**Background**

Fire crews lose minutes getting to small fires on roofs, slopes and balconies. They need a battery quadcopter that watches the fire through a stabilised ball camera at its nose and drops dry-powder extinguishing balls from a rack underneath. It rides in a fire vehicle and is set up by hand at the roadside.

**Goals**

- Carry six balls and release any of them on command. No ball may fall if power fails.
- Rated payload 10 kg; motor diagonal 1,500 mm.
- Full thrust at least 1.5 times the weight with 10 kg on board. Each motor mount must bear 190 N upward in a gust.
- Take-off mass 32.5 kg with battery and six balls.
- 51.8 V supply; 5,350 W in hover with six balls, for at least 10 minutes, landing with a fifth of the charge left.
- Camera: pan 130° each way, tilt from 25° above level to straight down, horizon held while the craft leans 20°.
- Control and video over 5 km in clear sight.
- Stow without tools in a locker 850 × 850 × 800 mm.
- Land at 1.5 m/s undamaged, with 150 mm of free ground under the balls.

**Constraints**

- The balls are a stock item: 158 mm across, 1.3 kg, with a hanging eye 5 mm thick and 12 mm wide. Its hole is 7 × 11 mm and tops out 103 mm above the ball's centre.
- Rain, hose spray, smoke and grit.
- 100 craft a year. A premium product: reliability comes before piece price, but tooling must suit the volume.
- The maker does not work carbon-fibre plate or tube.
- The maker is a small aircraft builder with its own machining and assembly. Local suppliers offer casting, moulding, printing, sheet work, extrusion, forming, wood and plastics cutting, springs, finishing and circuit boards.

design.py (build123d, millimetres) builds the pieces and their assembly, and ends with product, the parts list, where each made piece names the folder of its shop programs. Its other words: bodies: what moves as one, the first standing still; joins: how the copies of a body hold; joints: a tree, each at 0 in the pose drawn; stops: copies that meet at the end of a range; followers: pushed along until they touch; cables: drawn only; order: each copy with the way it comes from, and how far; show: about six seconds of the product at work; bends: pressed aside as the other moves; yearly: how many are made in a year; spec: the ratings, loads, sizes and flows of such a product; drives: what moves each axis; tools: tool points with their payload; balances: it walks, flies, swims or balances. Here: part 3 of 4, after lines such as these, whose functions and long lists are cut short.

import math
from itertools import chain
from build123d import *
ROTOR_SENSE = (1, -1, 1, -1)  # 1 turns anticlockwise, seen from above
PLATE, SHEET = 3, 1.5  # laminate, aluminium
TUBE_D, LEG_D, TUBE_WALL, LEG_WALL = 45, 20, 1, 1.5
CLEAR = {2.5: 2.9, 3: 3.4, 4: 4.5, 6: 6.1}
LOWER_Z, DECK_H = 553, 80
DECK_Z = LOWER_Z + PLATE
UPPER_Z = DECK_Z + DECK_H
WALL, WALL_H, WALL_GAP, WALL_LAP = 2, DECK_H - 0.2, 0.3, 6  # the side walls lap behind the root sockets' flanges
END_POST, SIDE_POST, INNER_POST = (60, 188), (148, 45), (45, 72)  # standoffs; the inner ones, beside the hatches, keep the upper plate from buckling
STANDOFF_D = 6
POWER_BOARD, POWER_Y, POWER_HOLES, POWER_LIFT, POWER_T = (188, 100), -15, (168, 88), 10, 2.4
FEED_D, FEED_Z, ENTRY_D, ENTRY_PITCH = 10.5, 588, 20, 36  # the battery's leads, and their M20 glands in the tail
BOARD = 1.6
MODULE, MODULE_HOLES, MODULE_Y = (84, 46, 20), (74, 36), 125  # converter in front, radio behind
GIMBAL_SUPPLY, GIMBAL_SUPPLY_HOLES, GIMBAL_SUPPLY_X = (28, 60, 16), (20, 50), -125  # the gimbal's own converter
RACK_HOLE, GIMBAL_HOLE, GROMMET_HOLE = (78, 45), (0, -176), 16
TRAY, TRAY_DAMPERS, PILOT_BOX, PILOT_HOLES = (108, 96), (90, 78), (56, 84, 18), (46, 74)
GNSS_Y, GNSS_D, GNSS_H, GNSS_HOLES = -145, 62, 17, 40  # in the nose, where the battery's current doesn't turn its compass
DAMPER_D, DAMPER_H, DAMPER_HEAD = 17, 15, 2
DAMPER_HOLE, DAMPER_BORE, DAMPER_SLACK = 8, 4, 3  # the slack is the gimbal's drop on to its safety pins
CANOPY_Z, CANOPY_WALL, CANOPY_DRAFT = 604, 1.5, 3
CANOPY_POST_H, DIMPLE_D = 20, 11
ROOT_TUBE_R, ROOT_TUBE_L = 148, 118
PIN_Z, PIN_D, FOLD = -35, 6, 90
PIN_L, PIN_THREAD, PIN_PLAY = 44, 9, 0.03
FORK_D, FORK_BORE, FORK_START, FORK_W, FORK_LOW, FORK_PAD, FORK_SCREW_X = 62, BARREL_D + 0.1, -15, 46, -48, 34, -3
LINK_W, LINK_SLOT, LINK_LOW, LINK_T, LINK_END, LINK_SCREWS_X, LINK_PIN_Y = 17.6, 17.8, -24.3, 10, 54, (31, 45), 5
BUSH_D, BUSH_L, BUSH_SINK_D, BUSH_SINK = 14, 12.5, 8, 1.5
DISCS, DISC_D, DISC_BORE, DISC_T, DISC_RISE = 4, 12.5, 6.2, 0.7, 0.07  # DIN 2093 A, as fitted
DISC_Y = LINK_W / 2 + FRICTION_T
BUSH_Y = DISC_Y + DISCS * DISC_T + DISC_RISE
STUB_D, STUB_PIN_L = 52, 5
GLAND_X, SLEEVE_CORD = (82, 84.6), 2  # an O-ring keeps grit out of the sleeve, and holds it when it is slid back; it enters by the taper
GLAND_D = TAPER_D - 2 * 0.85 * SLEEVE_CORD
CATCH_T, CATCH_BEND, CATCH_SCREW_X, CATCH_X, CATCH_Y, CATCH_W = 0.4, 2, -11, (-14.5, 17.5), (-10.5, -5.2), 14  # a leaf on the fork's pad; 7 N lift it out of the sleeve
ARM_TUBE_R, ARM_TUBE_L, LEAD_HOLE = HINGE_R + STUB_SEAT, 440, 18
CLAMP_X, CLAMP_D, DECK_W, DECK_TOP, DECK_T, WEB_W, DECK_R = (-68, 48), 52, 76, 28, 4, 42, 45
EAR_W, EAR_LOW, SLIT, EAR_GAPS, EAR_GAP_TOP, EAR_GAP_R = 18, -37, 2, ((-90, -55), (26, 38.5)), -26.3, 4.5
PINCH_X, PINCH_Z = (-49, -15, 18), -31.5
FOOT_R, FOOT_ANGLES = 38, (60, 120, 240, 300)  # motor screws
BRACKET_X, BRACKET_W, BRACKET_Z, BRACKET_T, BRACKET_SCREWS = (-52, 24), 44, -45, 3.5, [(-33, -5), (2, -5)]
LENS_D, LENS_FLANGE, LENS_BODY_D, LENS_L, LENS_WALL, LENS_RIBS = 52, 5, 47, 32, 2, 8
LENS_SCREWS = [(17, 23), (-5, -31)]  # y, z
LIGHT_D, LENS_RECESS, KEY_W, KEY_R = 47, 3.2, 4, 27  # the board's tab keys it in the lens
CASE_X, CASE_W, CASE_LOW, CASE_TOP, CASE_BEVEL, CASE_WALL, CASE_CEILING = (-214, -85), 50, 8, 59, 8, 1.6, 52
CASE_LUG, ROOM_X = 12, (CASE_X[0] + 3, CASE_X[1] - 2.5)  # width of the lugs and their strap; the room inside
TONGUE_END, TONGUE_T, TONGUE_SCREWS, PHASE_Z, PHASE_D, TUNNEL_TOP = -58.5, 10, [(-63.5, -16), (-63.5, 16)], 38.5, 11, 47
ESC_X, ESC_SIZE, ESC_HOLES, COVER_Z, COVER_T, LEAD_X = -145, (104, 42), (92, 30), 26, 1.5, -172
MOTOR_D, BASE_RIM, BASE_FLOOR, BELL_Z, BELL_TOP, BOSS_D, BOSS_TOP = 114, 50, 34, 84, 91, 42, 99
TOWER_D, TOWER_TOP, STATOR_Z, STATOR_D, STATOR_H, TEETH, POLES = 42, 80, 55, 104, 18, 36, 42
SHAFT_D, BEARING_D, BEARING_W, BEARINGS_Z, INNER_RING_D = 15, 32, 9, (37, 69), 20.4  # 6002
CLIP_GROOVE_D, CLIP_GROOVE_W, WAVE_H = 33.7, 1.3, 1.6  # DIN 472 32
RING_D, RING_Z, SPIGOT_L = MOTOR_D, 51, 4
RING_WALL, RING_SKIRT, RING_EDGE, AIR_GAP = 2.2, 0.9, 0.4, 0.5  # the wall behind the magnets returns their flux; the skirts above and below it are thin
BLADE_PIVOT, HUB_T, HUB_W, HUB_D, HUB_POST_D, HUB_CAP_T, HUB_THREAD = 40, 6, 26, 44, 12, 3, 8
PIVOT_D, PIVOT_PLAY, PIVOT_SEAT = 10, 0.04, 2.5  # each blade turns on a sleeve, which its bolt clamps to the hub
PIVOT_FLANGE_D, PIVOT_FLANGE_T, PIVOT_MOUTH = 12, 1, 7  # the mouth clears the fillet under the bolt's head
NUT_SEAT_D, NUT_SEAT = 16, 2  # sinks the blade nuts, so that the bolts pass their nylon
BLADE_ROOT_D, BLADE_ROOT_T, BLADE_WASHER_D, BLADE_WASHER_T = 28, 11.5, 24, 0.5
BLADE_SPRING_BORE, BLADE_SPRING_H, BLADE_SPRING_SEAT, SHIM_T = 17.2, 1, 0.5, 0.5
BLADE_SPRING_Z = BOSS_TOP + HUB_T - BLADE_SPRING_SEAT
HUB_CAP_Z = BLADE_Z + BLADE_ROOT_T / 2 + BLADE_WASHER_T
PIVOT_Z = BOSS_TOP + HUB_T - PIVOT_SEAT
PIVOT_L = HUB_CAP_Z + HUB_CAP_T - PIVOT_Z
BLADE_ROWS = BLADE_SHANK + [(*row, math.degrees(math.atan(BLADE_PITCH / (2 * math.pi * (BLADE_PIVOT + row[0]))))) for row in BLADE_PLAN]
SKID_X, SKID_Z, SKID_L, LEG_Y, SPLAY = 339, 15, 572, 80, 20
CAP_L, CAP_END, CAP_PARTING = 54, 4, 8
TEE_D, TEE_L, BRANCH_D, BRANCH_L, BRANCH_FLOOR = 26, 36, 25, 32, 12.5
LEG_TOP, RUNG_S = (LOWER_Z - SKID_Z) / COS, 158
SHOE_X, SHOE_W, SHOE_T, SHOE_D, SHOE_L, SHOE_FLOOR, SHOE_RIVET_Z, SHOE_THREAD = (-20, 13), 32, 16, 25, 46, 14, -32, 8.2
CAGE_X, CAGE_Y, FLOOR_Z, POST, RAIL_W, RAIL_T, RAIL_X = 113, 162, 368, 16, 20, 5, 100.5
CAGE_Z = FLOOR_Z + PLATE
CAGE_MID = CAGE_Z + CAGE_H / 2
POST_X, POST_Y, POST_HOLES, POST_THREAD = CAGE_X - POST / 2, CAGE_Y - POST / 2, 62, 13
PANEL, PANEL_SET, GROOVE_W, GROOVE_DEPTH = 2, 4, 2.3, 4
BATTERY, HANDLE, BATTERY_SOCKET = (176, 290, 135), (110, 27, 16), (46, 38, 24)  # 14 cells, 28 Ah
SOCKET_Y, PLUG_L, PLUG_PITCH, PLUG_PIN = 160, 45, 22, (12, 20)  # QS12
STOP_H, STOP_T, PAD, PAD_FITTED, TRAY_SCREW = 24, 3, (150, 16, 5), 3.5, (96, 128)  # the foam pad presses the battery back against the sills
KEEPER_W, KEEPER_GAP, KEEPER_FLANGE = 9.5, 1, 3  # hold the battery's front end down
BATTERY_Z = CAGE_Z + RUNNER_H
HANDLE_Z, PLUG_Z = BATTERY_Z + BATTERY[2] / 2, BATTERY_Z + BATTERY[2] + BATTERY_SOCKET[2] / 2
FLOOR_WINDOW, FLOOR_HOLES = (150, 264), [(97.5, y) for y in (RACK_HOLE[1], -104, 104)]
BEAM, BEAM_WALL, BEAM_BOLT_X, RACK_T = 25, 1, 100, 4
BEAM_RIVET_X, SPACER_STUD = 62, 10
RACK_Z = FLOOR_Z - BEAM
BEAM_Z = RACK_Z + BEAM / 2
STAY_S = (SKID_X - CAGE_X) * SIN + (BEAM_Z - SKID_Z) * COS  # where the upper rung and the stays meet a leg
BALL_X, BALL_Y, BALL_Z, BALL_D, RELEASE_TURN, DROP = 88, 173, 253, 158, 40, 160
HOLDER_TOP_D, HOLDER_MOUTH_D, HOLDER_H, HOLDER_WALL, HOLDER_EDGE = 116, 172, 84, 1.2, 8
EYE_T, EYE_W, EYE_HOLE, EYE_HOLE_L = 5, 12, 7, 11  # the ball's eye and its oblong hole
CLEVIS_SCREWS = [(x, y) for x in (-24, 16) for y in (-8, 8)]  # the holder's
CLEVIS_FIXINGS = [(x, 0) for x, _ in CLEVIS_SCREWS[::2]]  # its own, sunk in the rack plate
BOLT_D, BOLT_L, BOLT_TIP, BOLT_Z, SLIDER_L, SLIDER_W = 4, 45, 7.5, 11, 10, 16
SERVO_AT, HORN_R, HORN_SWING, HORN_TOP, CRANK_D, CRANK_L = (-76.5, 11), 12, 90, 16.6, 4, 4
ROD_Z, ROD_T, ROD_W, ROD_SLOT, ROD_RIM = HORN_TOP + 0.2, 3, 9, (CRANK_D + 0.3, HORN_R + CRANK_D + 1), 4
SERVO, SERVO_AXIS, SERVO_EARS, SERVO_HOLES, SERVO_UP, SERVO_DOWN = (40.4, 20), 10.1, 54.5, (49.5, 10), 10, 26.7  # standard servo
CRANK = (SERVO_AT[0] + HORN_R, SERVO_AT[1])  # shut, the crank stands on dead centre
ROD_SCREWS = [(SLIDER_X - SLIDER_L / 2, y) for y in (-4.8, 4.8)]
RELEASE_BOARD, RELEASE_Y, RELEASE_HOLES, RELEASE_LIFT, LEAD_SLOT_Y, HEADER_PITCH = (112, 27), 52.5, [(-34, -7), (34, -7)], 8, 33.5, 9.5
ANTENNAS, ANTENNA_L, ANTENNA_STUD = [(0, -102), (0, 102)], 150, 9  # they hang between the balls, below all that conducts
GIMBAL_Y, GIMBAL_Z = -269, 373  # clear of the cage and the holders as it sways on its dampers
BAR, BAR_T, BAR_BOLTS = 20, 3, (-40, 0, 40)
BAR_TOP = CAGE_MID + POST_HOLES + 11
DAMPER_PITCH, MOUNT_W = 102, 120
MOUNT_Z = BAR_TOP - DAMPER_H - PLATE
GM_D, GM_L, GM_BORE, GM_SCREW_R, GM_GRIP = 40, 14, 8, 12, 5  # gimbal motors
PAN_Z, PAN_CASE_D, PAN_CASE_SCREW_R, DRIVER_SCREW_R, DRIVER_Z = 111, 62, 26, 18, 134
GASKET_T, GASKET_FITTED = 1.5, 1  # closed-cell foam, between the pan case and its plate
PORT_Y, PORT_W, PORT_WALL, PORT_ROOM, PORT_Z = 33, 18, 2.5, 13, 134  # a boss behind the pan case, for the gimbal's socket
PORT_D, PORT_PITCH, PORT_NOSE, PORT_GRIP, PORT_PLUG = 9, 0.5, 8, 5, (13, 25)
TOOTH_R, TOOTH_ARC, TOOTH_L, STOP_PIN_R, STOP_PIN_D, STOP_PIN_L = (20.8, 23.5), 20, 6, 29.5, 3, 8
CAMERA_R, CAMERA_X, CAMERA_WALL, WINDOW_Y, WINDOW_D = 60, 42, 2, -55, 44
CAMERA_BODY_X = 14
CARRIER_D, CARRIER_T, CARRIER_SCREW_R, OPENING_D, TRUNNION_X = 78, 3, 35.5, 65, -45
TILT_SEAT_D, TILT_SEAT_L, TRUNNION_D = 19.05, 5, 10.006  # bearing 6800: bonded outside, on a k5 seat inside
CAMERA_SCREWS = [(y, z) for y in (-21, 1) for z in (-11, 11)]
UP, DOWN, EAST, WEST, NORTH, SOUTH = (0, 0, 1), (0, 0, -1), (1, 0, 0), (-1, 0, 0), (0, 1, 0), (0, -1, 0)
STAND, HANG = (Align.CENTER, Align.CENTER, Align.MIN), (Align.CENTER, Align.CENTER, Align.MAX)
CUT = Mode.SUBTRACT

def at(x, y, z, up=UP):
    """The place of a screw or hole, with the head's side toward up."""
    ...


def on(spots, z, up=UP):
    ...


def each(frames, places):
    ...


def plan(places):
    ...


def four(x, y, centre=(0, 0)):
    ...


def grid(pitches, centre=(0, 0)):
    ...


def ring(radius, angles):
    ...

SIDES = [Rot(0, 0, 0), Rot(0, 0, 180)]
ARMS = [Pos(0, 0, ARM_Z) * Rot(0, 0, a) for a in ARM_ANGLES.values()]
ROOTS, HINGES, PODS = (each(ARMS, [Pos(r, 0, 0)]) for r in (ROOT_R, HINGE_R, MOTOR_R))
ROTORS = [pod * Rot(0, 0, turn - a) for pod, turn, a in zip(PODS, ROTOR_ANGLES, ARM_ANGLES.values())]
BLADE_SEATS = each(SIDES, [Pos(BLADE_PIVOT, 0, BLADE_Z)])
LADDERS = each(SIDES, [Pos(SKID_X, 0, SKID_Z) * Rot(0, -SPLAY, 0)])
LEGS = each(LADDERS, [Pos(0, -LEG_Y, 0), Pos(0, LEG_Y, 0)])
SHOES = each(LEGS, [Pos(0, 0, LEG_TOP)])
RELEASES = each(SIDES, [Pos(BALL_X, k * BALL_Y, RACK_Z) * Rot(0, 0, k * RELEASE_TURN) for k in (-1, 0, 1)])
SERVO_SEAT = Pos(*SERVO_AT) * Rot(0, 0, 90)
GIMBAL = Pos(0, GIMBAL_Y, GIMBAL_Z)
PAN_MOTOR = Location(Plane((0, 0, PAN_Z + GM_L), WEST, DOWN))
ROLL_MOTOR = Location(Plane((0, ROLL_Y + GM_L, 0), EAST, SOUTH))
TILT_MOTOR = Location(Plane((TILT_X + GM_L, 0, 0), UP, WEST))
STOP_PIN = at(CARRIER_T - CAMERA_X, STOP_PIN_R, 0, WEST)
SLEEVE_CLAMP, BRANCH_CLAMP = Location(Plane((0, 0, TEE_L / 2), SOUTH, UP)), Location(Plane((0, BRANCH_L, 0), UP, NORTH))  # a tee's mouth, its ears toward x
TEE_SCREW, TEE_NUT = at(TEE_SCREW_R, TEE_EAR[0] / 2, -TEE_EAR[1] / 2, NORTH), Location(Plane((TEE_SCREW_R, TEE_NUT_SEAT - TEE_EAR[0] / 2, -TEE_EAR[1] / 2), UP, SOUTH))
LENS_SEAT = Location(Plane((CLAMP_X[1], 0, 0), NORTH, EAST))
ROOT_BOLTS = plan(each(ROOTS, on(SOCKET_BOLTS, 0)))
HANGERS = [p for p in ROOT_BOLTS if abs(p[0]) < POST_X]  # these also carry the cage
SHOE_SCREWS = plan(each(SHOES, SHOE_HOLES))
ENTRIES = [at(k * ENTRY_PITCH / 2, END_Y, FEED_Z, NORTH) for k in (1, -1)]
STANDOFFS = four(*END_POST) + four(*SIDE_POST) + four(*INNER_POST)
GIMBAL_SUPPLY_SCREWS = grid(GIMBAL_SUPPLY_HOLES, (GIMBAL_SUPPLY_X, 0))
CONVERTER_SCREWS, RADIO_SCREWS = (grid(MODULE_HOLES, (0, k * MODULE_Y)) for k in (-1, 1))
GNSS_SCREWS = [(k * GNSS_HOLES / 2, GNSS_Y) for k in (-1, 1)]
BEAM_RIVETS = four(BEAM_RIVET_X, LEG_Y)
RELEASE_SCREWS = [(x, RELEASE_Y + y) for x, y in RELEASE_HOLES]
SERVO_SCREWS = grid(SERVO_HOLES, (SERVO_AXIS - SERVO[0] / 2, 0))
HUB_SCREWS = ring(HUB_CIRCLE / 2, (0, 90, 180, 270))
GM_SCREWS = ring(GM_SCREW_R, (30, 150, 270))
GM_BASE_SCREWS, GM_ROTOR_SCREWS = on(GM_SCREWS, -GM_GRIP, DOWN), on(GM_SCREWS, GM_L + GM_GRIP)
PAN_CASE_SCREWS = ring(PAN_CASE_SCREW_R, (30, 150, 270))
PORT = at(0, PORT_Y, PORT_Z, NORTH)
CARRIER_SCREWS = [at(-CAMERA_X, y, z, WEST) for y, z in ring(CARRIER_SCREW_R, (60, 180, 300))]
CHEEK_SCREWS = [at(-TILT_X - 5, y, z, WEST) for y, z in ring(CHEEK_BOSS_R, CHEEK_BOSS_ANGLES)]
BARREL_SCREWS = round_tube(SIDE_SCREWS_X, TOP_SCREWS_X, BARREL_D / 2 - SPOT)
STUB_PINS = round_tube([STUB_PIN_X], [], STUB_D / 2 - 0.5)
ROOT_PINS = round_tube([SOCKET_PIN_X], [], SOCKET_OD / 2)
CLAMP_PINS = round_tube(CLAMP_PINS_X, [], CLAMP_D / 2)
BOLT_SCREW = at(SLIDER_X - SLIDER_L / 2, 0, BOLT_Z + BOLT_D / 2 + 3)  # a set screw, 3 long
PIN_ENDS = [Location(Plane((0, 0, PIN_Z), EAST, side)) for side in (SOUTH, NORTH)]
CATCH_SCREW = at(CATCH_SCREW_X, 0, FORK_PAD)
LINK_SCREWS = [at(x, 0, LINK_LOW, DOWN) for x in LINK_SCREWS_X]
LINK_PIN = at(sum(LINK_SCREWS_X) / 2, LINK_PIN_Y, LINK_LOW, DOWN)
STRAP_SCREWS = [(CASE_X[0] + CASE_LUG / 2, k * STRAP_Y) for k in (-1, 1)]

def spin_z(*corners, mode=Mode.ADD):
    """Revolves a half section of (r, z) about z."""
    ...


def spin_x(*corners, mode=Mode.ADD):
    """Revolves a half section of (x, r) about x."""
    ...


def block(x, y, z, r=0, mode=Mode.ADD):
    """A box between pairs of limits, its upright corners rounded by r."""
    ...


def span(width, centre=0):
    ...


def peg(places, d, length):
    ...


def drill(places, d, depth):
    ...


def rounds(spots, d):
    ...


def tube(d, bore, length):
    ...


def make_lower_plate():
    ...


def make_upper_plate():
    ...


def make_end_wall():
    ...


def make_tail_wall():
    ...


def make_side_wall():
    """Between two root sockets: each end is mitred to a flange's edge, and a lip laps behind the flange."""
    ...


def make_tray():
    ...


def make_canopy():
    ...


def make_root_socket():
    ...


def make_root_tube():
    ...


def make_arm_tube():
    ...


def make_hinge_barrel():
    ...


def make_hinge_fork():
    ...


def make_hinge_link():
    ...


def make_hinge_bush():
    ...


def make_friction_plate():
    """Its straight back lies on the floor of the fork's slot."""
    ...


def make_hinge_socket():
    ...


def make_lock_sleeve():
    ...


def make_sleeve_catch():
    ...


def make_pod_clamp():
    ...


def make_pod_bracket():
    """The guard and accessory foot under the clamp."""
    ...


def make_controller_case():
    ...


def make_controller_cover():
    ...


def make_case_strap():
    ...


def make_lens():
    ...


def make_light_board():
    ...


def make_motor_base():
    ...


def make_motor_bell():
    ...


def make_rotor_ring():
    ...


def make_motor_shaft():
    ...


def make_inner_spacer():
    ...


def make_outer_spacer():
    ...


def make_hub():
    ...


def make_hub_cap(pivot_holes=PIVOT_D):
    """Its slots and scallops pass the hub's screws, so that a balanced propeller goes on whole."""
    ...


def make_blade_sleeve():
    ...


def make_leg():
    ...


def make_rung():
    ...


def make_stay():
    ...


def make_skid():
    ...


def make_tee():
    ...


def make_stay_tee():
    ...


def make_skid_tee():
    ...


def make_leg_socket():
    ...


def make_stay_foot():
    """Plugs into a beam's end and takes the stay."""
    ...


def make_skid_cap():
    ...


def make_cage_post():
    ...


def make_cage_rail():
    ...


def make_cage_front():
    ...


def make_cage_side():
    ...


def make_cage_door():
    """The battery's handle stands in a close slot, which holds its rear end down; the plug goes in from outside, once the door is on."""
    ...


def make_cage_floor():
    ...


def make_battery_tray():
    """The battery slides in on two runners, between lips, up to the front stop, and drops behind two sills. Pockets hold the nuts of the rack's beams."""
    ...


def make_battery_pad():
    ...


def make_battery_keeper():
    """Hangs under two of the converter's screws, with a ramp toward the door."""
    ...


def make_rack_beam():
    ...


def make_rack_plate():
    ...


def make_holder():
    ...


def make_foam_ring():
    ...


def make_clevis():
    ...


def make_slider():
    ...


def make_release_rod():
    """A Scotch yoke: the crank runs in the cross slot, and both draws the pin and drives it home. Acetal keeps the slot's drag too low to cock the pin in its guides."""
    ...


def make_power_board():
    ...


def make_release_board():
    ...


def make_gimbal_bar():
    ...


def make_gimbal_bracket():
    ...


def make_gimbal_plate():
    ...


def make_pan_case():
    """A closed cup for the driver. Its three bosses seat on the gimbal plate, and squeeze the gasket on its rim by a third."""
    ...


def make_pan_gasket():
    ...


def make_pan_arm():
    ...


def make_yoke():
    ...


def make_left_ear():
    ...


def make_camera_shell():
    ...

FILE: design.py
def carrier_section():
    """(x, r) of the camera carrier's outside, from the trunnion's tip to the disc's inner face."""
    tip, r = TRUNNION_X - 6, TRUNNION_D / 2
    return [(tip, r - 0.5), (tip + 0.5, r), (TRUNNION_X, r), (TRUNNION_X, 6.2), (-CAMERA_X, 6.2), (-CAMERA_X, CARRIER_D / 2), (CARRIER_T - CAMERA_X, CARRIER_D / 2)]


def make_camera_carrier():
    with BuildPart() as carrier:
        side = carrier_section()
        spin_x((side[0][0], 0), *side, (side[-1][0], 0))
        drill(CARRIER_SCREWS, 2.4, CARRIER_T)
        drill([STOP_PIN * Pos(0, 0, CARRIER_T)], STOP_PIN_D, CARRIER_T)
        drill([at(-CAMERA_X, y, z, WEST) for y, z in CAMERA_SCREWS], CLEAR[2.5], CARRIER_T)
    return carrier.part


# ================================================================ Bought parts


def screw(d, length, head, key):
    """A screw from its head's half section, as (r, z) from the shank up; key is the socket's (across flats, depth), or None for a cross."""
    top = head[-1][1]
    with BuildPart() as part:
        spin_z((0, -length), (0.39 * d, -length), (d / 2, 0.11 * d - length), *head, (0, top))
        with BuildSketch(Plane.XY.offset(top)):
            if key:
                RegularPolygon(key[0] / 2, 6, major_radius=False)
            else:
                Rectangle(d * 0.9, d * 0.22)
                Rectangle(d * 0.22, d * 0.9)
        extrude(amount=-(key[1] if key else 0.4 * d), mode=CUT)
    return part.part


def cap_screw(m, length):  # ISO 4762
    r, key = {3: (2.75, 2.5), 4: (3.5, 3)}[m]
    return screw(m, length, [(m / 2, 0), (r, 0), (r, 0.9 * m), (0.9 * r, m)], (key, 0.55 * m))


def button_screw(m, length):  # ISO 7380
    r, high, key = {2.5: (2.35, 1.4, 1.5), 3: (2.85, 1.65, 2), 4: (3.8, 2.2, 2.5), 6: (5.25, 3.3, 4)}[m]
    return screw(m, length, [(m / 2, 0), (r, 0), (r, 0.15 * high), (0.8 * r, 0.65 * high), (0.5 * r, high)], (key, 0.6 * high))


def sunk_screw(m, length):  # ISO 10642
    return screw(m, length, [(m / 2, -0.62 * m), (1.12 * m, 0)], {3: (2, 1.3), 4: (2.5, 1.7)}[m])


def set_screw(m, length):  # ISO 4026
    return screw(m, length, [(m / 2, 0)], (m / 2, 0.38 * m))


def blind_rivet(grip):  # ISO 15977 3 x 8, as set
    with BuildPart() as rivet:
        spin_z((0, 0.4), (1, 0.4), (1, 1.3), (2, 1.05), (3.15, 0.45), (3.15, 0), (1.5, 0), (1.5, -grip), (2.15, -grip - 1.2), (1.6, -grip - 3), (1.2, -grip - 4.2), (0, -grip - 4.2))
    return rivet.part


def spring_pin(d, length):  # ISO 8752, as driven in
    with BuildPart() as pin:
        spin_z((0.3 * d, 0), (0.42 * d, 0), (d / 2, -0.2 * d), (d / 2, 0.2 * d - length), (0.42 * d, -length), (0.3 * d, -length))
        block(span(0.4), (-d, 0), (-length, 0), mode=CUT)
    return pin.part


def make_hinge_pin():
    with BuildPart() as pin:
        add(dowel(PIN_D, PIN_L))
        drill([at(0, 0, PIN_L), at(0, 0, 0, DOWN)], 4, PIN_THREAD)
    return pin.part


def make_disc_spring():
    with BuildPart() as disc:
        spin_z((DISC_BORE / 2, DISC_RISE), (DISC_D / 2, 0), (DISC_D / 2, DISC_T), (DISC_BORE / 2, DISC_RISE + DISC_T))
    return disc.part


def tapping_screw(d, length):
    return screw(d, length, [(d / 2, 0), (0.95 * d, 0), (0.95 * d, 0.48 * d), (0.62 * d, 0.83 * d)], None)


def make_crank_screw():
    return screw(3, 3.2, [(1.5, 0), (CRANK_D / 2, 0), (CRANK_D / 2, CRANK_L), (3.5, CRANK_L), (3.5, CRANK_L + 1.6), (3.1, CRANK_L + 2)], (2, 1.3))


def make_thumb_screw():
    with BuildPart() as part:
        spin_z((0, -10), (1.6, -10), (2, -9.6), (2, 0), (8, 0), (8, 3.5), (0, 3.5))
        drill(on(ring(8.2, range(0, 360, 15)), 3.5), 1, 3.5)
    return part.part


def lock_nut(m):  # ISO 10511
    flats, body, high = {3: (5.5, 2.4, 4), 4: (7, 3.2, 5), 6: (10, 5.2, 7)}[m]
    with BuildPart() as nut:
        with BuildSketch():
            RegularPolygon(flats / 2, 6, major_radius=False)
        extrude(amount=body)
        spin_z((0, body), (0.47 * flats, body), (0.4 * flats, high), (0, high))
        drill([at(0, 0, high)], m, high)
    return nut.part


def thin_nut(d, flats, high):
    with BuildPart() as nut:
        with BuildSketch():
            RegularPolygon(flats / 2, 6, major_radius=False)
            rounds([(0, 0)], d)
        extrude(amount=high)
    return nut.part


def dowel(d, length):  # ISO 2338 and 8734
    with BuildPart() as pin:
        Cylinder(d / 2, length, align=STAND)
        chamfer(pin.edges().filter_by(GeomType.CIRCLE), d / 10)
    return pin.part


def standoff(length, depth, stud=0, round_d=0, m=3):
    with BuildPart() as part:
        with BuildSketch():
            Circle(round_d / 2) if round_d else RegularPolygon({3: 5.5, 4: 8}[m] / 2, 6, major_radius=False)
        extrude(amount=length)
        drill([at(0, 0, length)], m, depth)
        peg([at(0, 0, 0)], m, stud) if stud else drill([at(0, 0, 0, DOWN)], m, depth)
    return part.part


def grommet(hole, bore, flange, panel, tail=2):
    with BuildPart() as part:
        spin_z((bore / 2, -tail), (hole / 2 - 0.3, -tail), (hole / 2 + 0.7, -0.4), (hole / 2 + 0.7, 0), (hole / 2, 0), (hole / 2, panel), (flange / 2, panel), (flange / 2, panel + 2, 0.8), (bore / 2, panel + 2))
    return part.part


def o_ring(bore, cord):
    with BuildPart() as part:
        Torus((bore + cord) / 2, cord / 2)
    return part.part


def make_cable_gland():  # M20 x 1.5, drawn up on its lead
    with BuildPart() as gland:
        spin_z((0, -8), (ENTRY_D / 2 - 0.7, -8), (ENTRY_D / 2, -7.3), (ENTRY_D / 2, 0), (12, 0), (12, 27, 5), (0, 27))
        for low, high in ((1, 6.5), (7.5, 17)):
            with BuildSketch(Plane.XY.offset(low)):
                RegularPolygon(12.5, 6, major_radius=False)
            extrude(amount=high - low)
        drill([at(0, 0, 27)], FEED_D + 0.1, 35)
    return gland.part


def make_gimbal_socket():
    """Goes in from inside, with its seal against the wall."""
    r, flange = PORT_D / 2, -PORT_WALL - 1.5
    with BuildPart() as socket:
        spin_z((0, flange - 4), (3.5, flange - 4), (3.5, flange), (6, flange), (6, -PORT_WALL), (r, -PORT_WALL), (r, PORT_NOSE - 0.4), (r - 0.4, PORT_NOSE), (0, PORT_NOSE))
    return socket.part


def make_gimbal_plug():
    (d, length), start = PORT_PLUG, PORT_NOSE - PORT_GRIP
    with BuildPart() as plug:
        spin_z((PORT_D / 2, start), (d / 2, start), (d / 2, start + 11), (4.5, start + 12), (3.5, start + length), (0, start + length), (0, PORT_NOSE), (PORT_D / 2, PORT_NOSE))
    return plug.part


def damper(panel):
    """A hollow silicone ball; a neck at each end snaps into a plate."""
    r, neck, bore, end = DAMPER_D / 2, DAMPER_HOLE / 2, DAMPER_BORE / 2, -panel - DAMPER_HEAD
    half = [(r - 1.2, 4.5, 3), (5.4, 1.4), (bore, 1.4), (bore, end), (neck - 0.3, end), (neck + 1.2, -panel - 0.5), (neck + 1.2, -panel), (neck, -panel), (neck, 0), (6, 0), (r, 4, 4)]
    with BuildPart() as part:
        spin_z(*half, *[(c[0], DAMPER_H - c[1], *c[2:]) for c in half[::-1]])
    return part.part


def make_safety_pin():
    tip = -DAMPER_H - 2 * (PLATE + DAMPER_HEAD) - DAMPER_SLACK - 4
    with BuildPart() as pin:
        spin_z((0, tip), (DAMPER_BORE / 2 - 0.6, tip), (DAMPER_BORE / 2, tip + 1), (DAMPER_BORE / 2, 0), (6, 0), (6, 2, 1.5), (0, 2))
    return pin.part


def make_antenna():
    with BuildPart() as whip:
        spin_z((0, -ANTENNA_L), (3.5, -ANTENNA_L, 2.5), (4.5, -20), (6, -14), (6, 0), (3, 0), (3, ANTENNA_STUD - 0.6), (2.4, ANTENNA_STUD), (0, ANTENNA_STUD))
    return whip.part


def wave_washer(d, bore, high):
    def wave(radius):
        rise = (high - 0.4) / 2
        return Edge.make_spline([(x, y, rise + rise * math.cos(math.radians(30 * k))) for k, (x, y) in enumerate(ring(radius, range(0, 360, 10)))], periodic=True)

    with BuildPart() as washer:
        extrude(Face.make_surface_from_curves(wave(bore / 2), wave(d / 2)), amount=0.4, dir=UP)
    return washer.part


def make_circlip():
    with BuildPart() as clip:
        with BuildSketch():
            Circle(CLIP_GROOVE_D / 2)
            with Locations((0.6, 0)):
                Circle(14.2, mode=CUT)
            with Locations(*ring(13.6, (-24, 24))):
                Circle(2.3)
            rounds(ring(13.6, (-24, 24)), 2)
            Rectangle(20, 6, align=(Align.MIN, Align.CENTER), mode=CUT)
        extrude(amount=1.2)
    return clip.part


def make_stator():
    with BuildPart() as core:
        with BuildSketch(Plane.XY.offset(STATOR_Z)):
            Circle(STATOR_D / 2)
            Circle(STATOR_D / 2 - 1.5, mode=CUT)
            with PolarLocations(STATOR_D / 2, TEETH, start_angle=180 / TEETH):
                Rectangle(6, 2, mode=CUT)
            Circle(39)
            Circle(36, mode=CUT)
            with PolarLocations(44.5, TEETH):
                Rectangle(13, 3.4)
            with PolarLocations(29.5, 6):
                Rectangle(15, 3)
            Circle(TOWER_D / 2 + 2)
            rounds([(0, 0)], TOWER_D + 0.06)
        extrude(amount=STATOR_H)
    return core.part


def make_winding():
    with BuildPart() as coils:
        with Locations((0, 0, STATOR_Z + STATOR_H / 2)):
            with PolarLocations(44.8, TEETH):
                Box(10.4, 6.3, STATOR_H + 7)
                Box(10.4, 3.4, STATOR_H, mode=CUT)
        spin_z((37, STATOR_Z - 6), (42, STATOR_Z - 6), (42, STATOR_Z - 3), (37, STATOR_Z - 3))  # the phases' connections
    return coils.part


def make_magnet_ring():
    outer = RING_D / 2 - RING_WALL - 0.03
    with BuildPart() as magnets:
        with BuildSketch(Plane.XY.offset(STATOR_Z)):
            Circle(outer)
            Circle(STATOR_D / 2 + AIR_GAP, mode=CUT)
            with PolarLocations(outer - 2.5, POLES):
                Rectangle(4, 1.2, mode=CUT)
        extrude(amount=STATOR_H)
    return magnets.part


def blade(sense):
    """A folding blade about its pivot, pointing along x; sense 1 leads with its +y edge."""
    def aerofoil(x, lead, chord, thick, angle):
        c, s = math.cos(math.radians(angle)), math.sin(math.radians(angle))
        round_ = min(max((60 - x) / 50, 0), 1)  # the shank is an oval
        points = []
        for k in range(16):
            along = (1 - math.cos(k * math.pi / 8)) / 2
            fat = math.sin(k * math.pi / 8) * thick / 2 * (1 + (1 - round_) * (0.55 - 1.2 * along))
            u, v = lead - chord * along, fat + (1 - round_) * 0.14 * chord * along * (1 - along)
            points.append((x, sense * (u * c - v * s), u * s + v * c))
        outline = Edge.make_spline(points, periodic=True, parameters=list(range(17)))
        back, face = (Edge.make_spline(half, [outline.tangent_at(Vector(p)) for p in (half[0], half[-1])], parameters=list(range(9))) for half in (points[:9], points[8:] + points[:1]))
        return Wire([back, face])

    with BuildPart() as part:
        add(Solid.make_loft([aerofoil(*row) for row in BLADE_ROWS]))
        Cylinder(BLADE_ROOT_D / 2, BLADE_ROOT_T)
        drill([at(0, 0, BLADE_ROOT_T / 2)], PIVOT_D + 0.05, BLADE_ROOT_T)
    return part.part


def make_speed_controller():
    """Heat spreader on top, the board under its transistors, four pillars, and two capacitors."""
    top, low = CASE_CEILING, COVER_Z + COVER_T
    with BuildPart() as esc:
        block(span(ESC_SIZE[0]), span(ESC_SIZE[1]), (top - 3, top), 6)
        block(span(ESC_SIZE[0]), span(ESC_SIZE[1]), (top - 8, top - 6), 6)
        with Locations((16, 0, top - 4.5)):
            with GridLocations(12, 14, 6, 2):
                Box(9, 11, 3)
        peg(on(grid(ESC_HOLES), top), 7, top - low)
        peg([at(-16, y, top + 3.5, EAST) for y in (-5.1, 5.1)], 9.6, 30)
        block((-8, 8), (-8, 8), (top - 10, top - 8))
        drill(on(grid(ESC_HOLES), top), CLEAR[3], top - low)
    return esc.part


def avionics(size, holes, ribs=0):
    """A cased unit with M3 holes in its underside."""
    with BuildPart() as unit:
        block(span(size[0]), span(size[1]), (0, size[2]), 4)
        chamfer(unit.faces().sort_by(Axis.Z)[-1].edges(), 1)
        if ribs:
            with Locations((0, 0, size[2])):
                with GridLocations(size[0] / (ribs + 2), 0, ribs, 1):
                    Box(3, size[1], 8, mode=CUT)
        drill(on(grid(holes), 0, DOWN), 3, 7)
    return unit.part


def make_gnss():
    with BuildPart() as puck:
        spin_z((0, 0), (GNSS_D / 2, 0), (GNSS_D / 2, GNSS_H, 7), (0, GNSS_H))
        drill([at(x, 0, 0, DOWN) for x in span(GNSS_HOLES)], 3, 7)
    return puck.part


def make_battery():
    w, length, h = BATTERY
    with BuildPart() as pack:
        block(span(w), span(length), (0, h), 8)
        block(span(BATTERY_SOCKET[0]), (SOCKET_Y - BATTERY_SOCKET[1], SOCKET_Y), (h, h + BATTERY_SOCKET[2]), 2)
        drill([at(x, SOCKET_Y, PLUG_Z - BATTERY_Z, NORTH) for x in span(PLUG_PITCH)], PLUG_PIN[0], PLUG_PIN[1] + 1)
        block(span(HANDLE[0]), (length / 2 - 5, length / 2 + HANDLE[1]), span(HANDLE[2], h / 2), 5)
        block(span(HANDLE[0] - 20), (length / 2, length / 2 + HANDLE[1] - 6), span(HANDLE[2], h / 2), mode=CUT)
    return pack.part


def make_battery_plug():
    with BuildPart() as plug:
        block(span(BATTERY_SOCKET[0]), (0, PLUG_L), span(BATTERY_SOCKET[2] - 2), 2)
        peg([at(x, 0, 0, NORTH) for x in span(PLUG_PITCH)], *PLUG_PIN)
    return plug.part


def make_ball():
    """An extinguishing ball about its centre, with the eye that it hangs by."""
    eye = RACK_Z + BOLT_Z - BALL_Z - (EYE_HOLE - BOLT_D) / 2
    with BuildPart() as ball:
        Sphere(BALL_D / 2)
        with BuildSketch(Plane.YZ):
            SlotCenterPoint((0, eye - 15), (0, eye), EYE_W)
            SlotCenterPoint((0, eye - (EYE_HOLE_L - EYE_HOLE) / 2), (0, eye), EYE_HOLE, mode=CUT)
        extrude(amount=EYE_T / 2, both=True)
    return ball.part


def make_servo():
    mid = SERVO_AXIS - SERVO[0] / 2
    with BuildPart() as case:
        block(span(SERVO[0], mid), span(SERVO[1]), (-SERVO_DOWN, SERVO_UP), 1)
        block(span(SERVO_EARS, mid), span(SERVO[1]), (0, 2.5), 1.6)
        drill(on(SERVO_SCREWS, 2.5), 4.4, 2.5)
        peg([at(0, 0, SERVO_UP + 1.6)], 13, 1.6)
        drill([at(0, 0, SERVO_UP + 1.6)], 6.1, 2)
    return case.part


def make_servo_horn():
    """The output spline with its aluminium arm, along x."""
    with BuildPart() as horn:
        peg([at(0, 0, HORN_TOP)], 5.9, HORN_TOP + 0.4 - SERVO_UP)
        peg([at(0, 0, HORN_TOP)], 9, 4.5)
        with BuildSketch(Plane.XY.offset(HORN_TOP)):
            SlotCenterPoint((HORN_R / 2, 0), (HORN_R, 0), 7)
            rounds([(HORN_R, 0)], 3)
        extrude(amount=-3.5)
    return horn.part


def make_gimbal_stator():
    with BuildPart() as stator:
        spin_z((GM_BORE / 2, 0), (GM_D / 2, 0), (GM_D / 2, 5), (7, 5), (7, 10), (GM_BORE / 2, 10))
        drill(on(GM_SCREWS, 0, DOWN), 2.5, 4.5)
    return stator.part


def make_gimbal_rotor():
    with BuildPart() as rotor:
        spin_z((7.03, 5.3), (GM_D / 2, 5.3), (GM_D / 2, GM_L - 0.5), (GM_D / 2 - 0.5, GM_L), (GM_BORE / 2, GM_L), (GM_BORE / 2, 10.05), (7.03, 10.05))
        drill(on(GM_SCREWS, GM_L), 2.5, 4.5)
    return rotor.part


def make_gimbal_driver():
    with BuildPart() as driver:
        Cylinder(21.5, BOARD, align=STAND)
        drill(on(ring(DRIVER_SCREW_R, (0, 180)), BOARD), 2.4, BOARD)
        for x, y in ((-8, -10), (8, -10), (0, 8)):
            block(span(8, x), span(7, y), (BOARD, BOARD + 2))
    return driver.part


def make_camera():
    with BuildPart() as camera:
        block((CARRIER_T - CAMERA_X, CAMERA_BODY_X), (-26, 6), span(32), 1)
        peg([at(0, WINDOW_Y + 6, 0, SOUTH)], 26, 24)
        drill([at(0, WINDOW_Y + 6, 0, SOUTH)], 21, 1.5)
        drill([at(CARRIER_T - CAMERA_X, y, z, WEST) for y, z in CAMERA_SCREWS], 2.5, 5)
    return camera.part


def make_window():
    with BuildPart() as glass:
        Cylinder(WINDOW_D / 2, 2, align=HANG)
    return glass.part


# ================================================================ Assembly

UPPER_TOP, POWER_Z = UPPER_Z + SHEET, DECK_Z + POWER_LIFT
TRAY_Z, MOUNT_DAMPERS = UPPER_TOP + DAMPER_H, grid((DAMPER_PITCH, DAMPER_PITCH), (0, GIMBAL_Y))
BAR_SCREWS = [(x, -CAGE_Y - BAR / 2 - 2) for x in BAR_BOLTS]
RUNG_TEES = [Pos(0, -LEG_Y, 0), Pos(0, LEG_Y, 0) * Rot(180, 0, 0)]
TEES, STAY_TEES = (each(LADDERS, each([Pos(0, 0, s)], RUNG_TEES)) for s in (RUNG_S, STAY_S))
SKID_TEES = [ladder * Pos(0, y, 0) * side * Rot(90, 0, 0) for ladder, side in zip(LADDERS, SIDES) for y in span(2 * LEG_Y)]  # their ears all face forward
LEG_CLAMPS = each(TEES + STAY_TEES, [SLEEVE_CLAMP]) + each(SKID_TEES, [BRANCH_CLAMP])
SHOE_RIVETS = each(SHOES, [at(SHOE_D / 2, 0, SHOE_RIVET_Z, EAST)])
POSTS = [Pos(x, y, CAGE_MID) * Rot(180 * (y < 0), 180 * (x < 0), 0) for x, y in four(POST_X, POST_Y)]
GIMBAL_MOTORS = each([GIMBAL], [PAN_MOTOR, ROLL_MOTOR, TILT_MOTOR])
TRUNNION = GIMBAL * at(TRUNNION_X, 0, 0, WEST)
BLADES = each(ROTORS, BLADE_SEATS)
PIVOTS, PINS = each(ROTORS, on(plan(BLADE_SEATS), 0)), each(HINGES, PIN_ENDS)


def placed(piece, places):
    return [place * piece for place in places]


if __name__ == "__main__":
    blades = {sense: blade(sense) for sense in (1, -1)}
    m3x6, m3x8, m4x10 = button_screw(3, 6), button_screw(3, 8), button_screw(4, 10)
    assembly = Compound(children=[
        Pos(0, 0, LOWER_Z) * make_lower_plate(),  # Lower plate-1
        Pos(0, 0, UPPER_Z) * make_upper_plate(),  # Upper plate-1
        Pos(0, 0, DECK_Z) * Rot(0, 0, 180) * make_end_wall(),  # End wall-1
        Pos(0, 0, DECK_Z) * make_tail_wall(),  # Tail wall-1
        *placed(make_cable_gland(), ENTRIES),  # Cable gland
        *placed(thin_nut(ENTRY_D, 26, 6), each(ENTRIES, [at(0, 0, -WALL, DOWN)])),  # Gland nut
        *placed(make_side_wall(), each(SIDES, [Pos(0, 0, DECK_Z)])),  # Side wall
        *placed(standoff(DECK_H, 9, round_d=STANDOFF_D), on(STANDOFFS, DECK_Z)),  # Standoff
        *placed(m3x8, on(STANDOFFS, LOWER_Z, DOWN) + on(STANDOFFS[4:], UPPER_TOP)),  # Standoff screw
        *placed(standoff(CANOPY_POST_H, 7, stud=8), on(four(*END_POST), UPPER_TOP)),  # Canopy post
        Pos(0, 0, CANOPY_Z) * make_canopy(),  # Canopy-1
        *placed(m3x8, on(four(*END_POST), UPPER_TOP + CANOPY_POST_H + CANOPY_WALL)),  # Canopy screw
        Pos(0, POWER_Y, POWER_Z) * make_power_board(),  # Power board-1
        *placed(standoff(POWER_LIFT, POWER_LIFT / 2), on(grid(POWER_HOLES, (0, POWER_Y)), DECK_Z)),  # Board standoff
        *placed(m3x6, on(grid(POWER_HOLES, (0, POWER_Y)), LOWER_Z, DOWN) + on(grid(POWER_HOLES, (0, POWER_Y)), POWER_Z + POWER_T)),  # Board screw
        Pos(0, -MODULE_Y, DECK_Z) * avionics(MODULE, MODULE_HOLES, 9),  # Converter-1
        Pos(0, MODULE_Y, DECK_Z) * avionics(MODULE, MODULE_HOLES, 5),  # Radio-1
        Pos(GIMBAL_SUPPLY_X, 0, DECK_Z) * avionics(GIMBAL_SUPPLY, GIMBAL_SUPPLY_HOLES, 3),  # Gimbal converter-1
        *placed(m3x8, on(RADIO_SCREWS + GIMBAL_SUPPLY_SCREWS, LOWER_Z, DOWN)),  # Module screw
        *placed(m3x6, on(grid(PILOT_HOLES), TRAY_Z, DOWN) + on(GNSS_SCREWS, UPPER_Z, DOWN)),  # Sensor screw
        *placed(make_battery_keeper(), on([(x, -MODULE_Y) for x in span(MODULE_HOLES[0])], LOWER_Z)),  # Battery keeper
        *placed(button_screw(3, 12), on(CONVERTER_SCREWS, LOWER_Z - KEEPER_FLANGE, DOWN)),  # Keeper screw
        *placed(grommet(GROMMET_HOLE, 12, 20, PLATE), on([RACK_HOLE, GIMBAL_HOLE], LOWER_Z) + on(FLOOR_HOLES, FLOOR_Z)),  # Plate grommet
        *placed(damper(SHEET), on(grid(TRAY_DAMPERS), UPPER_TOP)),  # Damper
        *placed(damper(PLATE), on(MOUNT_DAMPERS, MOUNT_Z + PLATE)),  # Gimbal damper
        *placed(make_safety_pin(), on(MOUNT_DAMPERS, BAR_TOP + PLATE + DAMPER_HEAD)),  # Safety pin
        *placed(tube(11, DAMPER_BORE, 1.3), on(MOUNT_DAMPERS, MOUNT_Z - DAMPER_HEAD - DAMPER_SLACK, DOWN)),  # Safety clip
        Pos(0, 0, TRAY_Z) * make_tray(),  # Tray-1
        Pos(0, 0, TRAY_Z + SHEET) * avionics(PILOT_BOX, PILOT_HOLES),  # Flight controller-1
        Pos(0, GNSS_Y, UPPER_TOP) * make_gnss(),  # Satellite receiver-1
        *placed(make_root_socket(), ROOTS),  # Root socket
        *placed(m4x10, on([p for p in ROOT_BOLTS if p not in HANGERS], LOWER_Z, DOWN)),  # Root screw
        *placed(button_screw(4, 8), on(ROOT_BOLTS, UPPER_TOP)),  # Deck screw
        *placed(button_screw(4, 16), on(HANGERS, LOWER_Z - RAIL_T, DOWN)),  # Long root screw
        *placed(make_root_tube(), each(ARMS, [Pos(ROOT_TUBE_R, 0, 0)])),  # Root tube
        *placed(spring_pin(3, STUB_PIN_L), each(ROOTS, ROOT_PINS)),  # Root pin
        *placed(make_hinge_barrel(), HINGES),  # Hinge barrel
        *placed(button_screw(4, 5), each(HINGES, BARREL_SCREWS)),  # Barrel screw
        *placed(make_hinge_fork(), HINGES),  # Hinge fork
        *placed(button_screw(4, 12), each(HINGES, [at(FORK_SCREW_X, 0, FORK_PAD)])),  # Fork screw
        *placed(make_sleeve_catch(), each(HINGES, [Pos(0, 0, FORK_PAD)])),  # Sleeve catch
        *placed(m3x6, each(HINGES, [CATCH_SCREW * Pos(0, 0, CATCH_T)])),  # Catch screw
        *placed(make_friction_plate(), each(HINGES, [PIN_ENDS[0] * Pos(0, 0, z) for z in (LINK_W / 2, -DISC_Y)])),  # Friction plate
        *placed(make_disc_spring(), each(PINS, [Pos(0, 0, DISC_Y + k * DISC_T) for k in range(DISCS)])),  # Hinge spring
        *placed(make_hinge_bush(), each(PINS, [Pos(0, 0, BUSH_Y)])),  # Hinge bush
        *placed(make_hinge_pin(), each(HINGES, [at(0, -PIN_L / 2, PIN_Z, NORTH)])),  # Hinge pin
        *placed(button_screw(4, 8), each(PINS, [Pos(0, 0, BUSH_Y + BUSH_L - BUSH_SINK)])),  # Pin screw
        *placed(make_hinge_link(), HINGES),  # Hinge link
        *placed(sunk_screw(4, 16), each(HINGES, LINK_SCREWS)),  # Link screw
        *placed(spring_pin(4, 16), each(HINGES, [LINK_PIN])),  # Link pin
        *placed(make_hinge_socket(), HINGES),  # Hinge socket
        *placed(spring_pin(3, STUB_PIN_L), each(HINGES, STUB_PINS)),  # Socket pin
        *placed(set_screw(3, 5), each(PODS, CLAMP_PINS)),  # Locating screw
        *placed(make_lock_sleeve(), HINGES),  # Lock sleeve
        *placed(o_ring(GLAND_D - 0.3, SLEEVE_CORD), each(HINGES, [at(sum(GLAND_X) / 2, 0, 0, EAST)])),  # Sleeve ring
        *placed(make_arm_tube(), each(ARMS, [Pos(ARM_TUBE_R, 0, 0)])),  # Arm tube
        *placed(make_pod_clamp(), PODS),  # Pod clamp

        *placed(cap_screw(4, 18), each(PODS, [at(x, EAR_W / 2, PINCH_Z, NORTH) for x in PINCH_X])),  # Pinch screw
        *placed(make_pod_bracket(), PODS),  # Pod bracket
        *placed(button_screw(3, 12), each(PODS, on(BRACKET_SCREWS, BRACKET_Z + 2, DOWN))),  # Bracket screw
        *placed(make_controller_case(), PODS),  # Controller case
        *placed(cap_screw(3, 16), each(PODS, on(TONGUE_SCREWS, DECK_TOP + TONGUE_T))),  # Case screw
        *placed(make_speed_controller(), each(PODS, [Pos(ESC_X, 0, 0)])),  # Speed controller
        *placed(make_controller_cover(), each(PODS, [Pos(ESC_X, 0, COVER_Z)])),  # Controller cover
        *placed(grommet(16, 12, 21, COVER_T, 9), each(PODS, [Pos(LEAD_X, 0, COVER_Z)])),  # Cover grommet
        *placed(cap_screw(3, 30), each(PODS, on(grid(ESC_HOLES, (ESC_X, 0)), COVER_Z, DOWN))),  # Cover screw
        *placed(make_case_strap(), each(PODS, [Pos(CASE_X[0] + CASE_LUG / 2, 0, 0)])),  # Case strap
        *placed(cap_screw(3, 16), each(PODS, on(STRAP_SCREWS, CASE_LOW - 10, DOWN))),  # Strap screw
        *placed(make_light_board(), each(PODS, [LENS_SEAT])),  # Light board
        *placed(o_ring(43, 2), each(PODS, [LENS_SEAT * Pos(0, 0, (BOARD + LENS_RECESS) / 2)])),  # Lens ring
        *placed(make_lens(), each(PODS, [LENS_SEAT])),  # Lens
        *placed(button_screw(3, 10), each(PODS, each([LENS_SEAT], on(LENS_SCREWS, LENS_FLANGE)))),  # Lens screw
        *placed(make_motor_base(), PODS),  # Motor base
        *placed(cap_screw(4, 10), each(PODS, on(ring(FOOT_R, FOOT_ANGLES), DECK_TOP - DECK_T, DOWN))),  # Motor screw
        *placed(make_stator(), PODS),  # Stator
        *placed(make_winding(), PODS),  # Winding
        *placed(tube(BEARING_D, INNER_RING_D + 0.04, BEARING_W), each(PODS, [Pos(0, 0, z) for z in BEARINGS_Z])),  # Motor bearing outer
        *placed(tube(INNER_RING_D, SHAFT_D, BEARING_W), each(ROTORS, [Pos(0, 0, z) for z in BEARINGS_Z])),  # Motor bearing inner
        *placed(make_outer_spacer(), each(PODS, [Pos(0, 0, BEARINGS_Z[0] + BEARING_W + WAVE_H)])),  # Outer spacer
        *placed(make_inner_spacer(), each(ROTORS, [Pos(0, 0, BEARINGS_Z[0] + BEARING_W)])),  # Inner spacer
        *placed(wave_washer(31.6, 26.4, WAVE_H), each(PODS, [Pos(0, 0, BEARINGS_Z[0] + BEARING_W)])),  # Wave washer
        *placed(make_circlip(), each(PODS, [Pos(0, 0, BEARINGS_Z[0] - CLIP_GROOVE_W + 0.1)])),  # Circlip
        *placed(make_motor_bell(), ROTORS),  # Motor bell
        *placed(make_rotor_ring(), ROTORS),  # Rotor ring
        *placed(make_magnet_ring(), ROTORS),  # Magnets
        *placed(make_motor_shaft(), ROTORS),  # Motor shaft
        *placed(tube(18, 6.4, 1.6), each(ROTORS, [at(0, 0, BEARINGS_Z[0], DOWN)])),  # Shaft washer
        *placed(button_screw(6, 12), each(ROTORS, [at(0, 0, BEARINGS_Z[0] - 1.6, DOWN)])),  # Shaft screw
        *placed(make_hub(), each(ROTORS, [Pos(0, 0, BOSS_TOP)])),  # Hub
        *placed(sunk_screw(4, 16), each(ROTORS, on(HUB_SCREWS, BOSS_TOP + HUB_T))),  # Hub screw
        *placed(make_hub_cap(), each(ROTORS, [Pos(0, 0, HUB_CAP_Z)])),  # Hub cap
        *placed(m4x10, each(ROTORS, [at(0, 0, HUB_CAP_Z + HUB_CAP_T)])),  # Cap screw
        *placed(blades[1], each(ROTORS[0::2], BLADE_SEATS)),  # Anticlockwise blade
        *placed(blades[-1], each(ROTORS[1::2], BLADE_SEATS)),  # Clockwise blade
        *placed(tube(BLADE_WASHER_D, PIVOT_D + 0.2, BLADE_WASHER_T), each(BLADES, [at(0, 0, -BLADE_ROOT_T / 2, DOWN), at(0, 0, BLADE_ROOT_T / 2)])),  # Blade washer
        *placed(wave_washer(BLADE_WASHER_D, BLADE_SPRING_BORE, BLADE_SPRING_H), each(PIVOTS, [Pos(0, 0, BLADE_SPRING_Z)])),  # Blade spring
        *placed(tube(BLADE_WASHER_D, PIVOT_D + 0.2, SHIM_T), each(PIVOTS, [Pos(0, 0, BLADE_SPRING_Z + BLADE_SPRING_H)])),  # Blade shim
        *placed(make_blade_sleeve(), each(PIVOTS, [Pos(0, 0, PIVOT_Z)])),  # Blade sleeve
        *placed(button_screw(6, 30), each(PIVOTS, [at(0, 0, PIVOT_Z + PIVOT_L + PIVOT_FLANGE_T)])),  # Blade bolt
        *placed(lock_nut(6), each(PIVOTS, [at(0, 0, BOSS_TOP + NUT_SEAT, DOWN)])),  # Blade nut
        *placed(make_leg_socket(), SHOES),  # Leg socket
        *placed(m4x10, on(SHOE_SCREWS, DECK_Z)),  # Leg socket screw
        *placed(make_leg(), each(LEGS, [Pos(0, 0, BRANCH_FLOOR)])),  # Leg
        *placed(make_tee(), TEES),  # Tee
        *placed(make_stay_tee(), STAY_TEES),  # Stay tee
        *placed(make_skid_tee(), SKID_TEES),  # Skid tee
        *placed(cap_screw(3, 16), each(LEG_CLAMPS, [TEE_SCREW])),  # Tee screw
        *placed(lock_nut(3), each(LEG_CLAMPS, [TEE_NUT])),  # Tee nut
        *placed(blind_rivet((SHOE_D - LEG_D) / 2 + LEG_WALL), SHOE_RIVETS),  # Socket rivet
        *placed(make_rung(), each(LADDERS, [at(0, BRANCH_FLOOR - LEG_Y, s, NORTH) for s in (RUNG_S, STAY_S)])),  # Rung
        *placed(make_stay(), each(LEGS, [at(-BRANCH_FLOOR, 0, STAY_S, WEST)])),  # Stay
        *placed(make_stay_foot(), each(SIDES, [Pos(CAGE_X, y, BEAM_Z) for y in span(2 * LEG_Y)])),  # Stay foot
        *placed(make_skid(), each(LADDERS, [Pos(0, SKID_L / 2, 0) * Rot(90, 0, 0)])),  # Skid
        *placed(make_skid_cap(), each(LADDERS, [at(0, k * (SKID_L / 2 + CAP_END), 0, (0, -k, 0)) for k in (-1, 1)])),  # Skid cap
        *placed(make_cage_rail(), each(SIDES, [Pos(RAIL_X, 0, LOWER_Z - RAIL_T)])),  # Cage rail
        *placed(make_cage_post(), POSTS),  # Cage post
        *placed(sunk_screw(4, 16), on(four(POST_X, POST_Y), LOWER_Z)),  # Rail screw
        Pos(0, PANEL_SET - CAGE_Y + PANEL / 2, CAGE_MID - 0.1) * Rot(90, 0, 0) * make_cage_front(),  # Cage front-1
        *placed(make_cage_side(), each(SIDES, [Location(Plane((CAGE_X - PANEL_SET - PANEL / 2, 0, CAGE_MID - 0.1), NORTH, EAST))])),  # Cage side
        Location(Plane((0, CAGE_Y, CAGE_MID), WEST, NORTH)) * make_cage_door(),  # Cage door-1
        *placed(make_thumb_screw(), [at(x, CAGE_Y + PANEL, z, NORTH) for x, z in four(POST_X, POST_HOLES, (0, CAGE_MID))]),  # Thumb screw
        Pos(0, 0, FLOOR_Z) * make_cage_floor(),  # Cage floor-1
        Pos(0, 0, CAGE_Z) * make_battery_tray(),  # Battery tray-1
        *placed(tapping_screw(2.9, 9.5), on(four(*TRAY_SCREW), FLOOR_Z, DOWN)),  # Tray screw
        Location(Plane((0, -BATTERY[1] / 2 - PAD_FITTED, CAGE_Z + STOP_H - PAD[1] / 2), EAST, NORTH)) * make_battery_pad(),  # Battery pad-1
        Pos(0, 0, BATTERY_Z) * make_battery(),  # Battery-1
        Pos(0, SOCKET_Y, PLUG_Z) * make_battery_plug(),  # Battery plug-1
        *placed(make_rack_beam(), [Pos(0, y, BEAM_Z) for y in span(2 * LEG_Y)]),  # Rack beam
        *placed(blind_rivet(RACK_T + BEAM_WALL), on(BEAM_RIVETS, RACK_Z - RACK_T, DOWN)),  # Beam rivet
        *placed(cap_screw(4, 40), on(four(BEAM_BOLT_X, LEG_Y), RACK_Z - RACK_T, DOWN)),  # Beam bolt
        *placed(lock_nut(4), on(four(BEAM_BOLT_X, LEG_Y), CAGE_Z) + on(BAR_SCREWS, BAR_TOP - BAR_T, DOWN)),  # Lock nut
        *placed(standoff(BEAM, SPACER_STUD, stud=SPACER_STUD, m=4), on(four(POST_X, POST_Y), FLOOR_Z, DOWN)),  # Rack spacer
        *placed(sunk_screw(4, 12), on(four(POST_X, POST_Y), RACK_Z - RACK_T, DOWN)),  # Rack screw
        Pos(0, 0, RACK_Z - RACK_T) * make_rack_plate(),  # Rack plate-1
        *placed(make_antenna(), on(ANTENNAS, RACK_Z - RACK_T)),  # Antenna
        *placed(thin_nut(6, 10, 3.2), on(ANTENNAS, RACK_Z)),  # Antenna nut
        Pos(0, RELEASE_Y, RACK_Z + RELEASE_LIFT) * make_release_board(),  # Release board-1
        *placed(standoff(RELEASE_LIFT, RELEASE_LIFT / 2), on(RELEASE_SCREWS, RACK_Z)),  # Release board pillar
        *placed(m3x8, on(RELEASE_SCREWS, RACK_Z - RACK_T, DOWN)),  # Pillar screw
        *placed(button_screw(3, 5), on(RELEASE_SCREWS, RACK_Z + RELEASE_LIFT + BOARD)),  # Release board screw
        *placed(make_holder(), each(RELEASES, [Pos(0, 0, -RACK_T)])),  # Holder
        *placed(make_foam_ring(), each(RELEASES, [at(0, 0, -RACK_T - HOLDER_WALL, DOWN)])),  # Foam ring
        *placed(make_clevis(), RELEASES),  # Clevis
        *placed(sunk_screw(3, 8), each(RELEASES, on(CLEVIS_FIXINGS, -RACK_T, DOWN))),  # Clevis screw
        *placed(button_screw(3, 10), each(RELEASES, on(CLEVIS_SCREWS, -RACK_T - HOLDER_WALL, DOWN))),  # Holder screw
        *placed(make_slider(), RELEASES),  # Slider
        *placed(dowel(BOLT_D, BOLT_L), each(RELEASES, [at(BOLT_TIP, 0, BOLT_Z, WEST)])),  # Release pin
        *placed(set_screw(3, 3), each(RELEASES, [BOLT_SCREW])),  # Slider screw
        *placed(make_release_rod(), each(RELEASES, [Pos(0, 0, ROD_Z)])),  # Release rod
        *placed(m3x8, each(RELEASES, on(ROD_SCREWS, ROD_Z + ROD_T))),  # Rod screw
        *placed(make_crank_screw(), each(RELEASES, on([CRANK], HORN_TOP))),  # Crank screw
        *placed(make_servo(), each(RELEASES, [SERVO_SEAT])),  # Servo
        *placed(make_servo_horn(), each(RELEASES, [Pos(*SERVO_AT)])),  # Servo horn
        *placed(button_screw(3, 12), each(RELEASES, each([SERVO_SEAT], on(SERVO_SCREWS, 2.5)))),  # Servo screw
        *placed(lock_nut(3), each(RELEASES, each([SERVO_SEAT], on(SERVO_SCREWS, -RACK_T, DOWN)))),  # Servo nut
        *placed(make_ball(), each(RELEASES, [Pos(0, 0, BALL_Z - RACK_Z)])),  # Ball
        Pos(0, -CAGE_Y, BAR_TOP) * make_gimbal_bar(),  # Gimbal bar-1
        *placed(button_screw(4, 12), [at(x, -CAGE_Y - BAR_T, CAGE_MID + POST_HOLES, SOUTH) for x in span(2 * POST_X)] + on(BAR_SCREWS, BAR_TOP + PLATE)),  # Bar screw
        Pos(0, GIMBAL_Y, BAR_TOP) * make_gimbal_bracket(),  # Gimbal bracket-1
        Pos(0, GIMBAL_Y, MOUNT_Z) * make_gimbal_plate(),  # Gimbal plate-1
        GIMBAL * make_pan_case(),  # Pan case-1
        Pos(0, GIMBAL_Y, MOUNT_Z - GASKET_T) * make_pan_gasket(),  # Pan gasket-1
        GIMBAL * PORT * make_gimbal_socket(),  # Gimbal socket-1
        GIMBAL * PORT * thin_nut(PORT_D, 11, 2),  # Socket nut-1
        GIMBAL * PORT * make_gimbal_plug(),  # Gimbal plug-1
        *placed(tapping_screw(2.9, 9.5), each([Pos(0, GIMBAL_Y)], on(PAN_CASE_SCREWS, MOUNT_Z + PLATE))),  # Pan case screw
        GIMBAL * Pos(0, 0, DRIVER_Z) * make_gimbal_driver(),  # Gimbal driver-1
        *placed(tapping_screw(2.2, 6.5), each([GIMBAL], on(ring(DRIVER_SCREW_R, (0, 180)), DRIVER_Z + BOARD))),  # Driver screw
        *placed(tapping_screw(2.2, 9.5), each([GIMBAL], CARRIER_SCREWS)),  # Carrier screw
        *placed(make_gimbal_stator(), GIMBAL_MOTORS),  # Gimbal stator
        *placed(make_gimbal_rotor(), GIMBAL_MOTORS),  # Gimbal rotor
        *placed(button_screw(2.5, 8), each(GIMBAL_MOTORS, GM_BASE_SCREWS + GM_ROTOR_SCREWS)),  # Gimbal screw
        GIMBAL * make_pan_arm(),  # Pan arm-1
        GIMBAL * make_yoke(),  # Yoke-1
        GIMBAL * make_left_ear(),  # Left ear-1
        *placed(tapping_screw(2.9, 13), each([GIMBAL], CHEEK_SCREWS)),  # Ear screw
        TRUNNION * tube(19, 13.1, 5),  # Tilt bearing outer-1
        TRUNNION * tube(12.9, 10, 5),  # Tilt bearing inner-1
        GIMBAL * make_camera_shell(),  # Camera shell-1
        GIMBAL * make_camera_carrier(),  # Camera carrier-1
        GIMBAL * STOP_PIN * Pos(0, 0, STOP_PIN_L) * spring_pin(STOP_PIN_D, STOP_PIN_L),  # Stop pin-1
        GIMBAL * make_camera(),  # Camera-1
        *placed(button_screw(2.5, 6), each([GIMBAL], [at(-CAMERA_X, y, z, WEST) for y, z in CAMERA_SCREWS])),  # Camera screw
        GIMBAL * at(0, WINDOW_Y, 0, SOUTH) * make_window(),  # Window-1
    ])


# ================================================================ Product


def point(frame, *p):
    return [round(v, 3) for v in (frame * Pos(*p)).position]


def way(frame, direction):
    return [round(v, 5) for v in (frame * Pos(*direction)).position - frame.position]


def some(name, *numbers):
    return [f"{name}-{n}" for n in numbers]


def run(name, first, last):
    return some(name, *range(first, last + 1))


def of(name, k, count=1, after=0):
    """The copies of a piece on unit k (from 0), which has so many of them; after: copies that come before the first unit's."""
    return run(name, after + k * count + 1, after + (k + 1) * count)


def one(name, k):
    return f"{name}-{k + 1}"


def blade_copy(k, j):
    return f"{'Anticlockwise' if ROTOR_SENSE[k] > 0 else 'Clockwise'} blade-{k // 2 * 2 + j + 1}"


def made(material, finish, names, **more):
    return {n: {"folder": n.lower().replace(" ", "_"), "material": material, "finish": finish, **more} for n in names.split(", ")}


def bought(what, names, **more):
    return {n: {"bought": what, **more} for n in names.split(", ")}
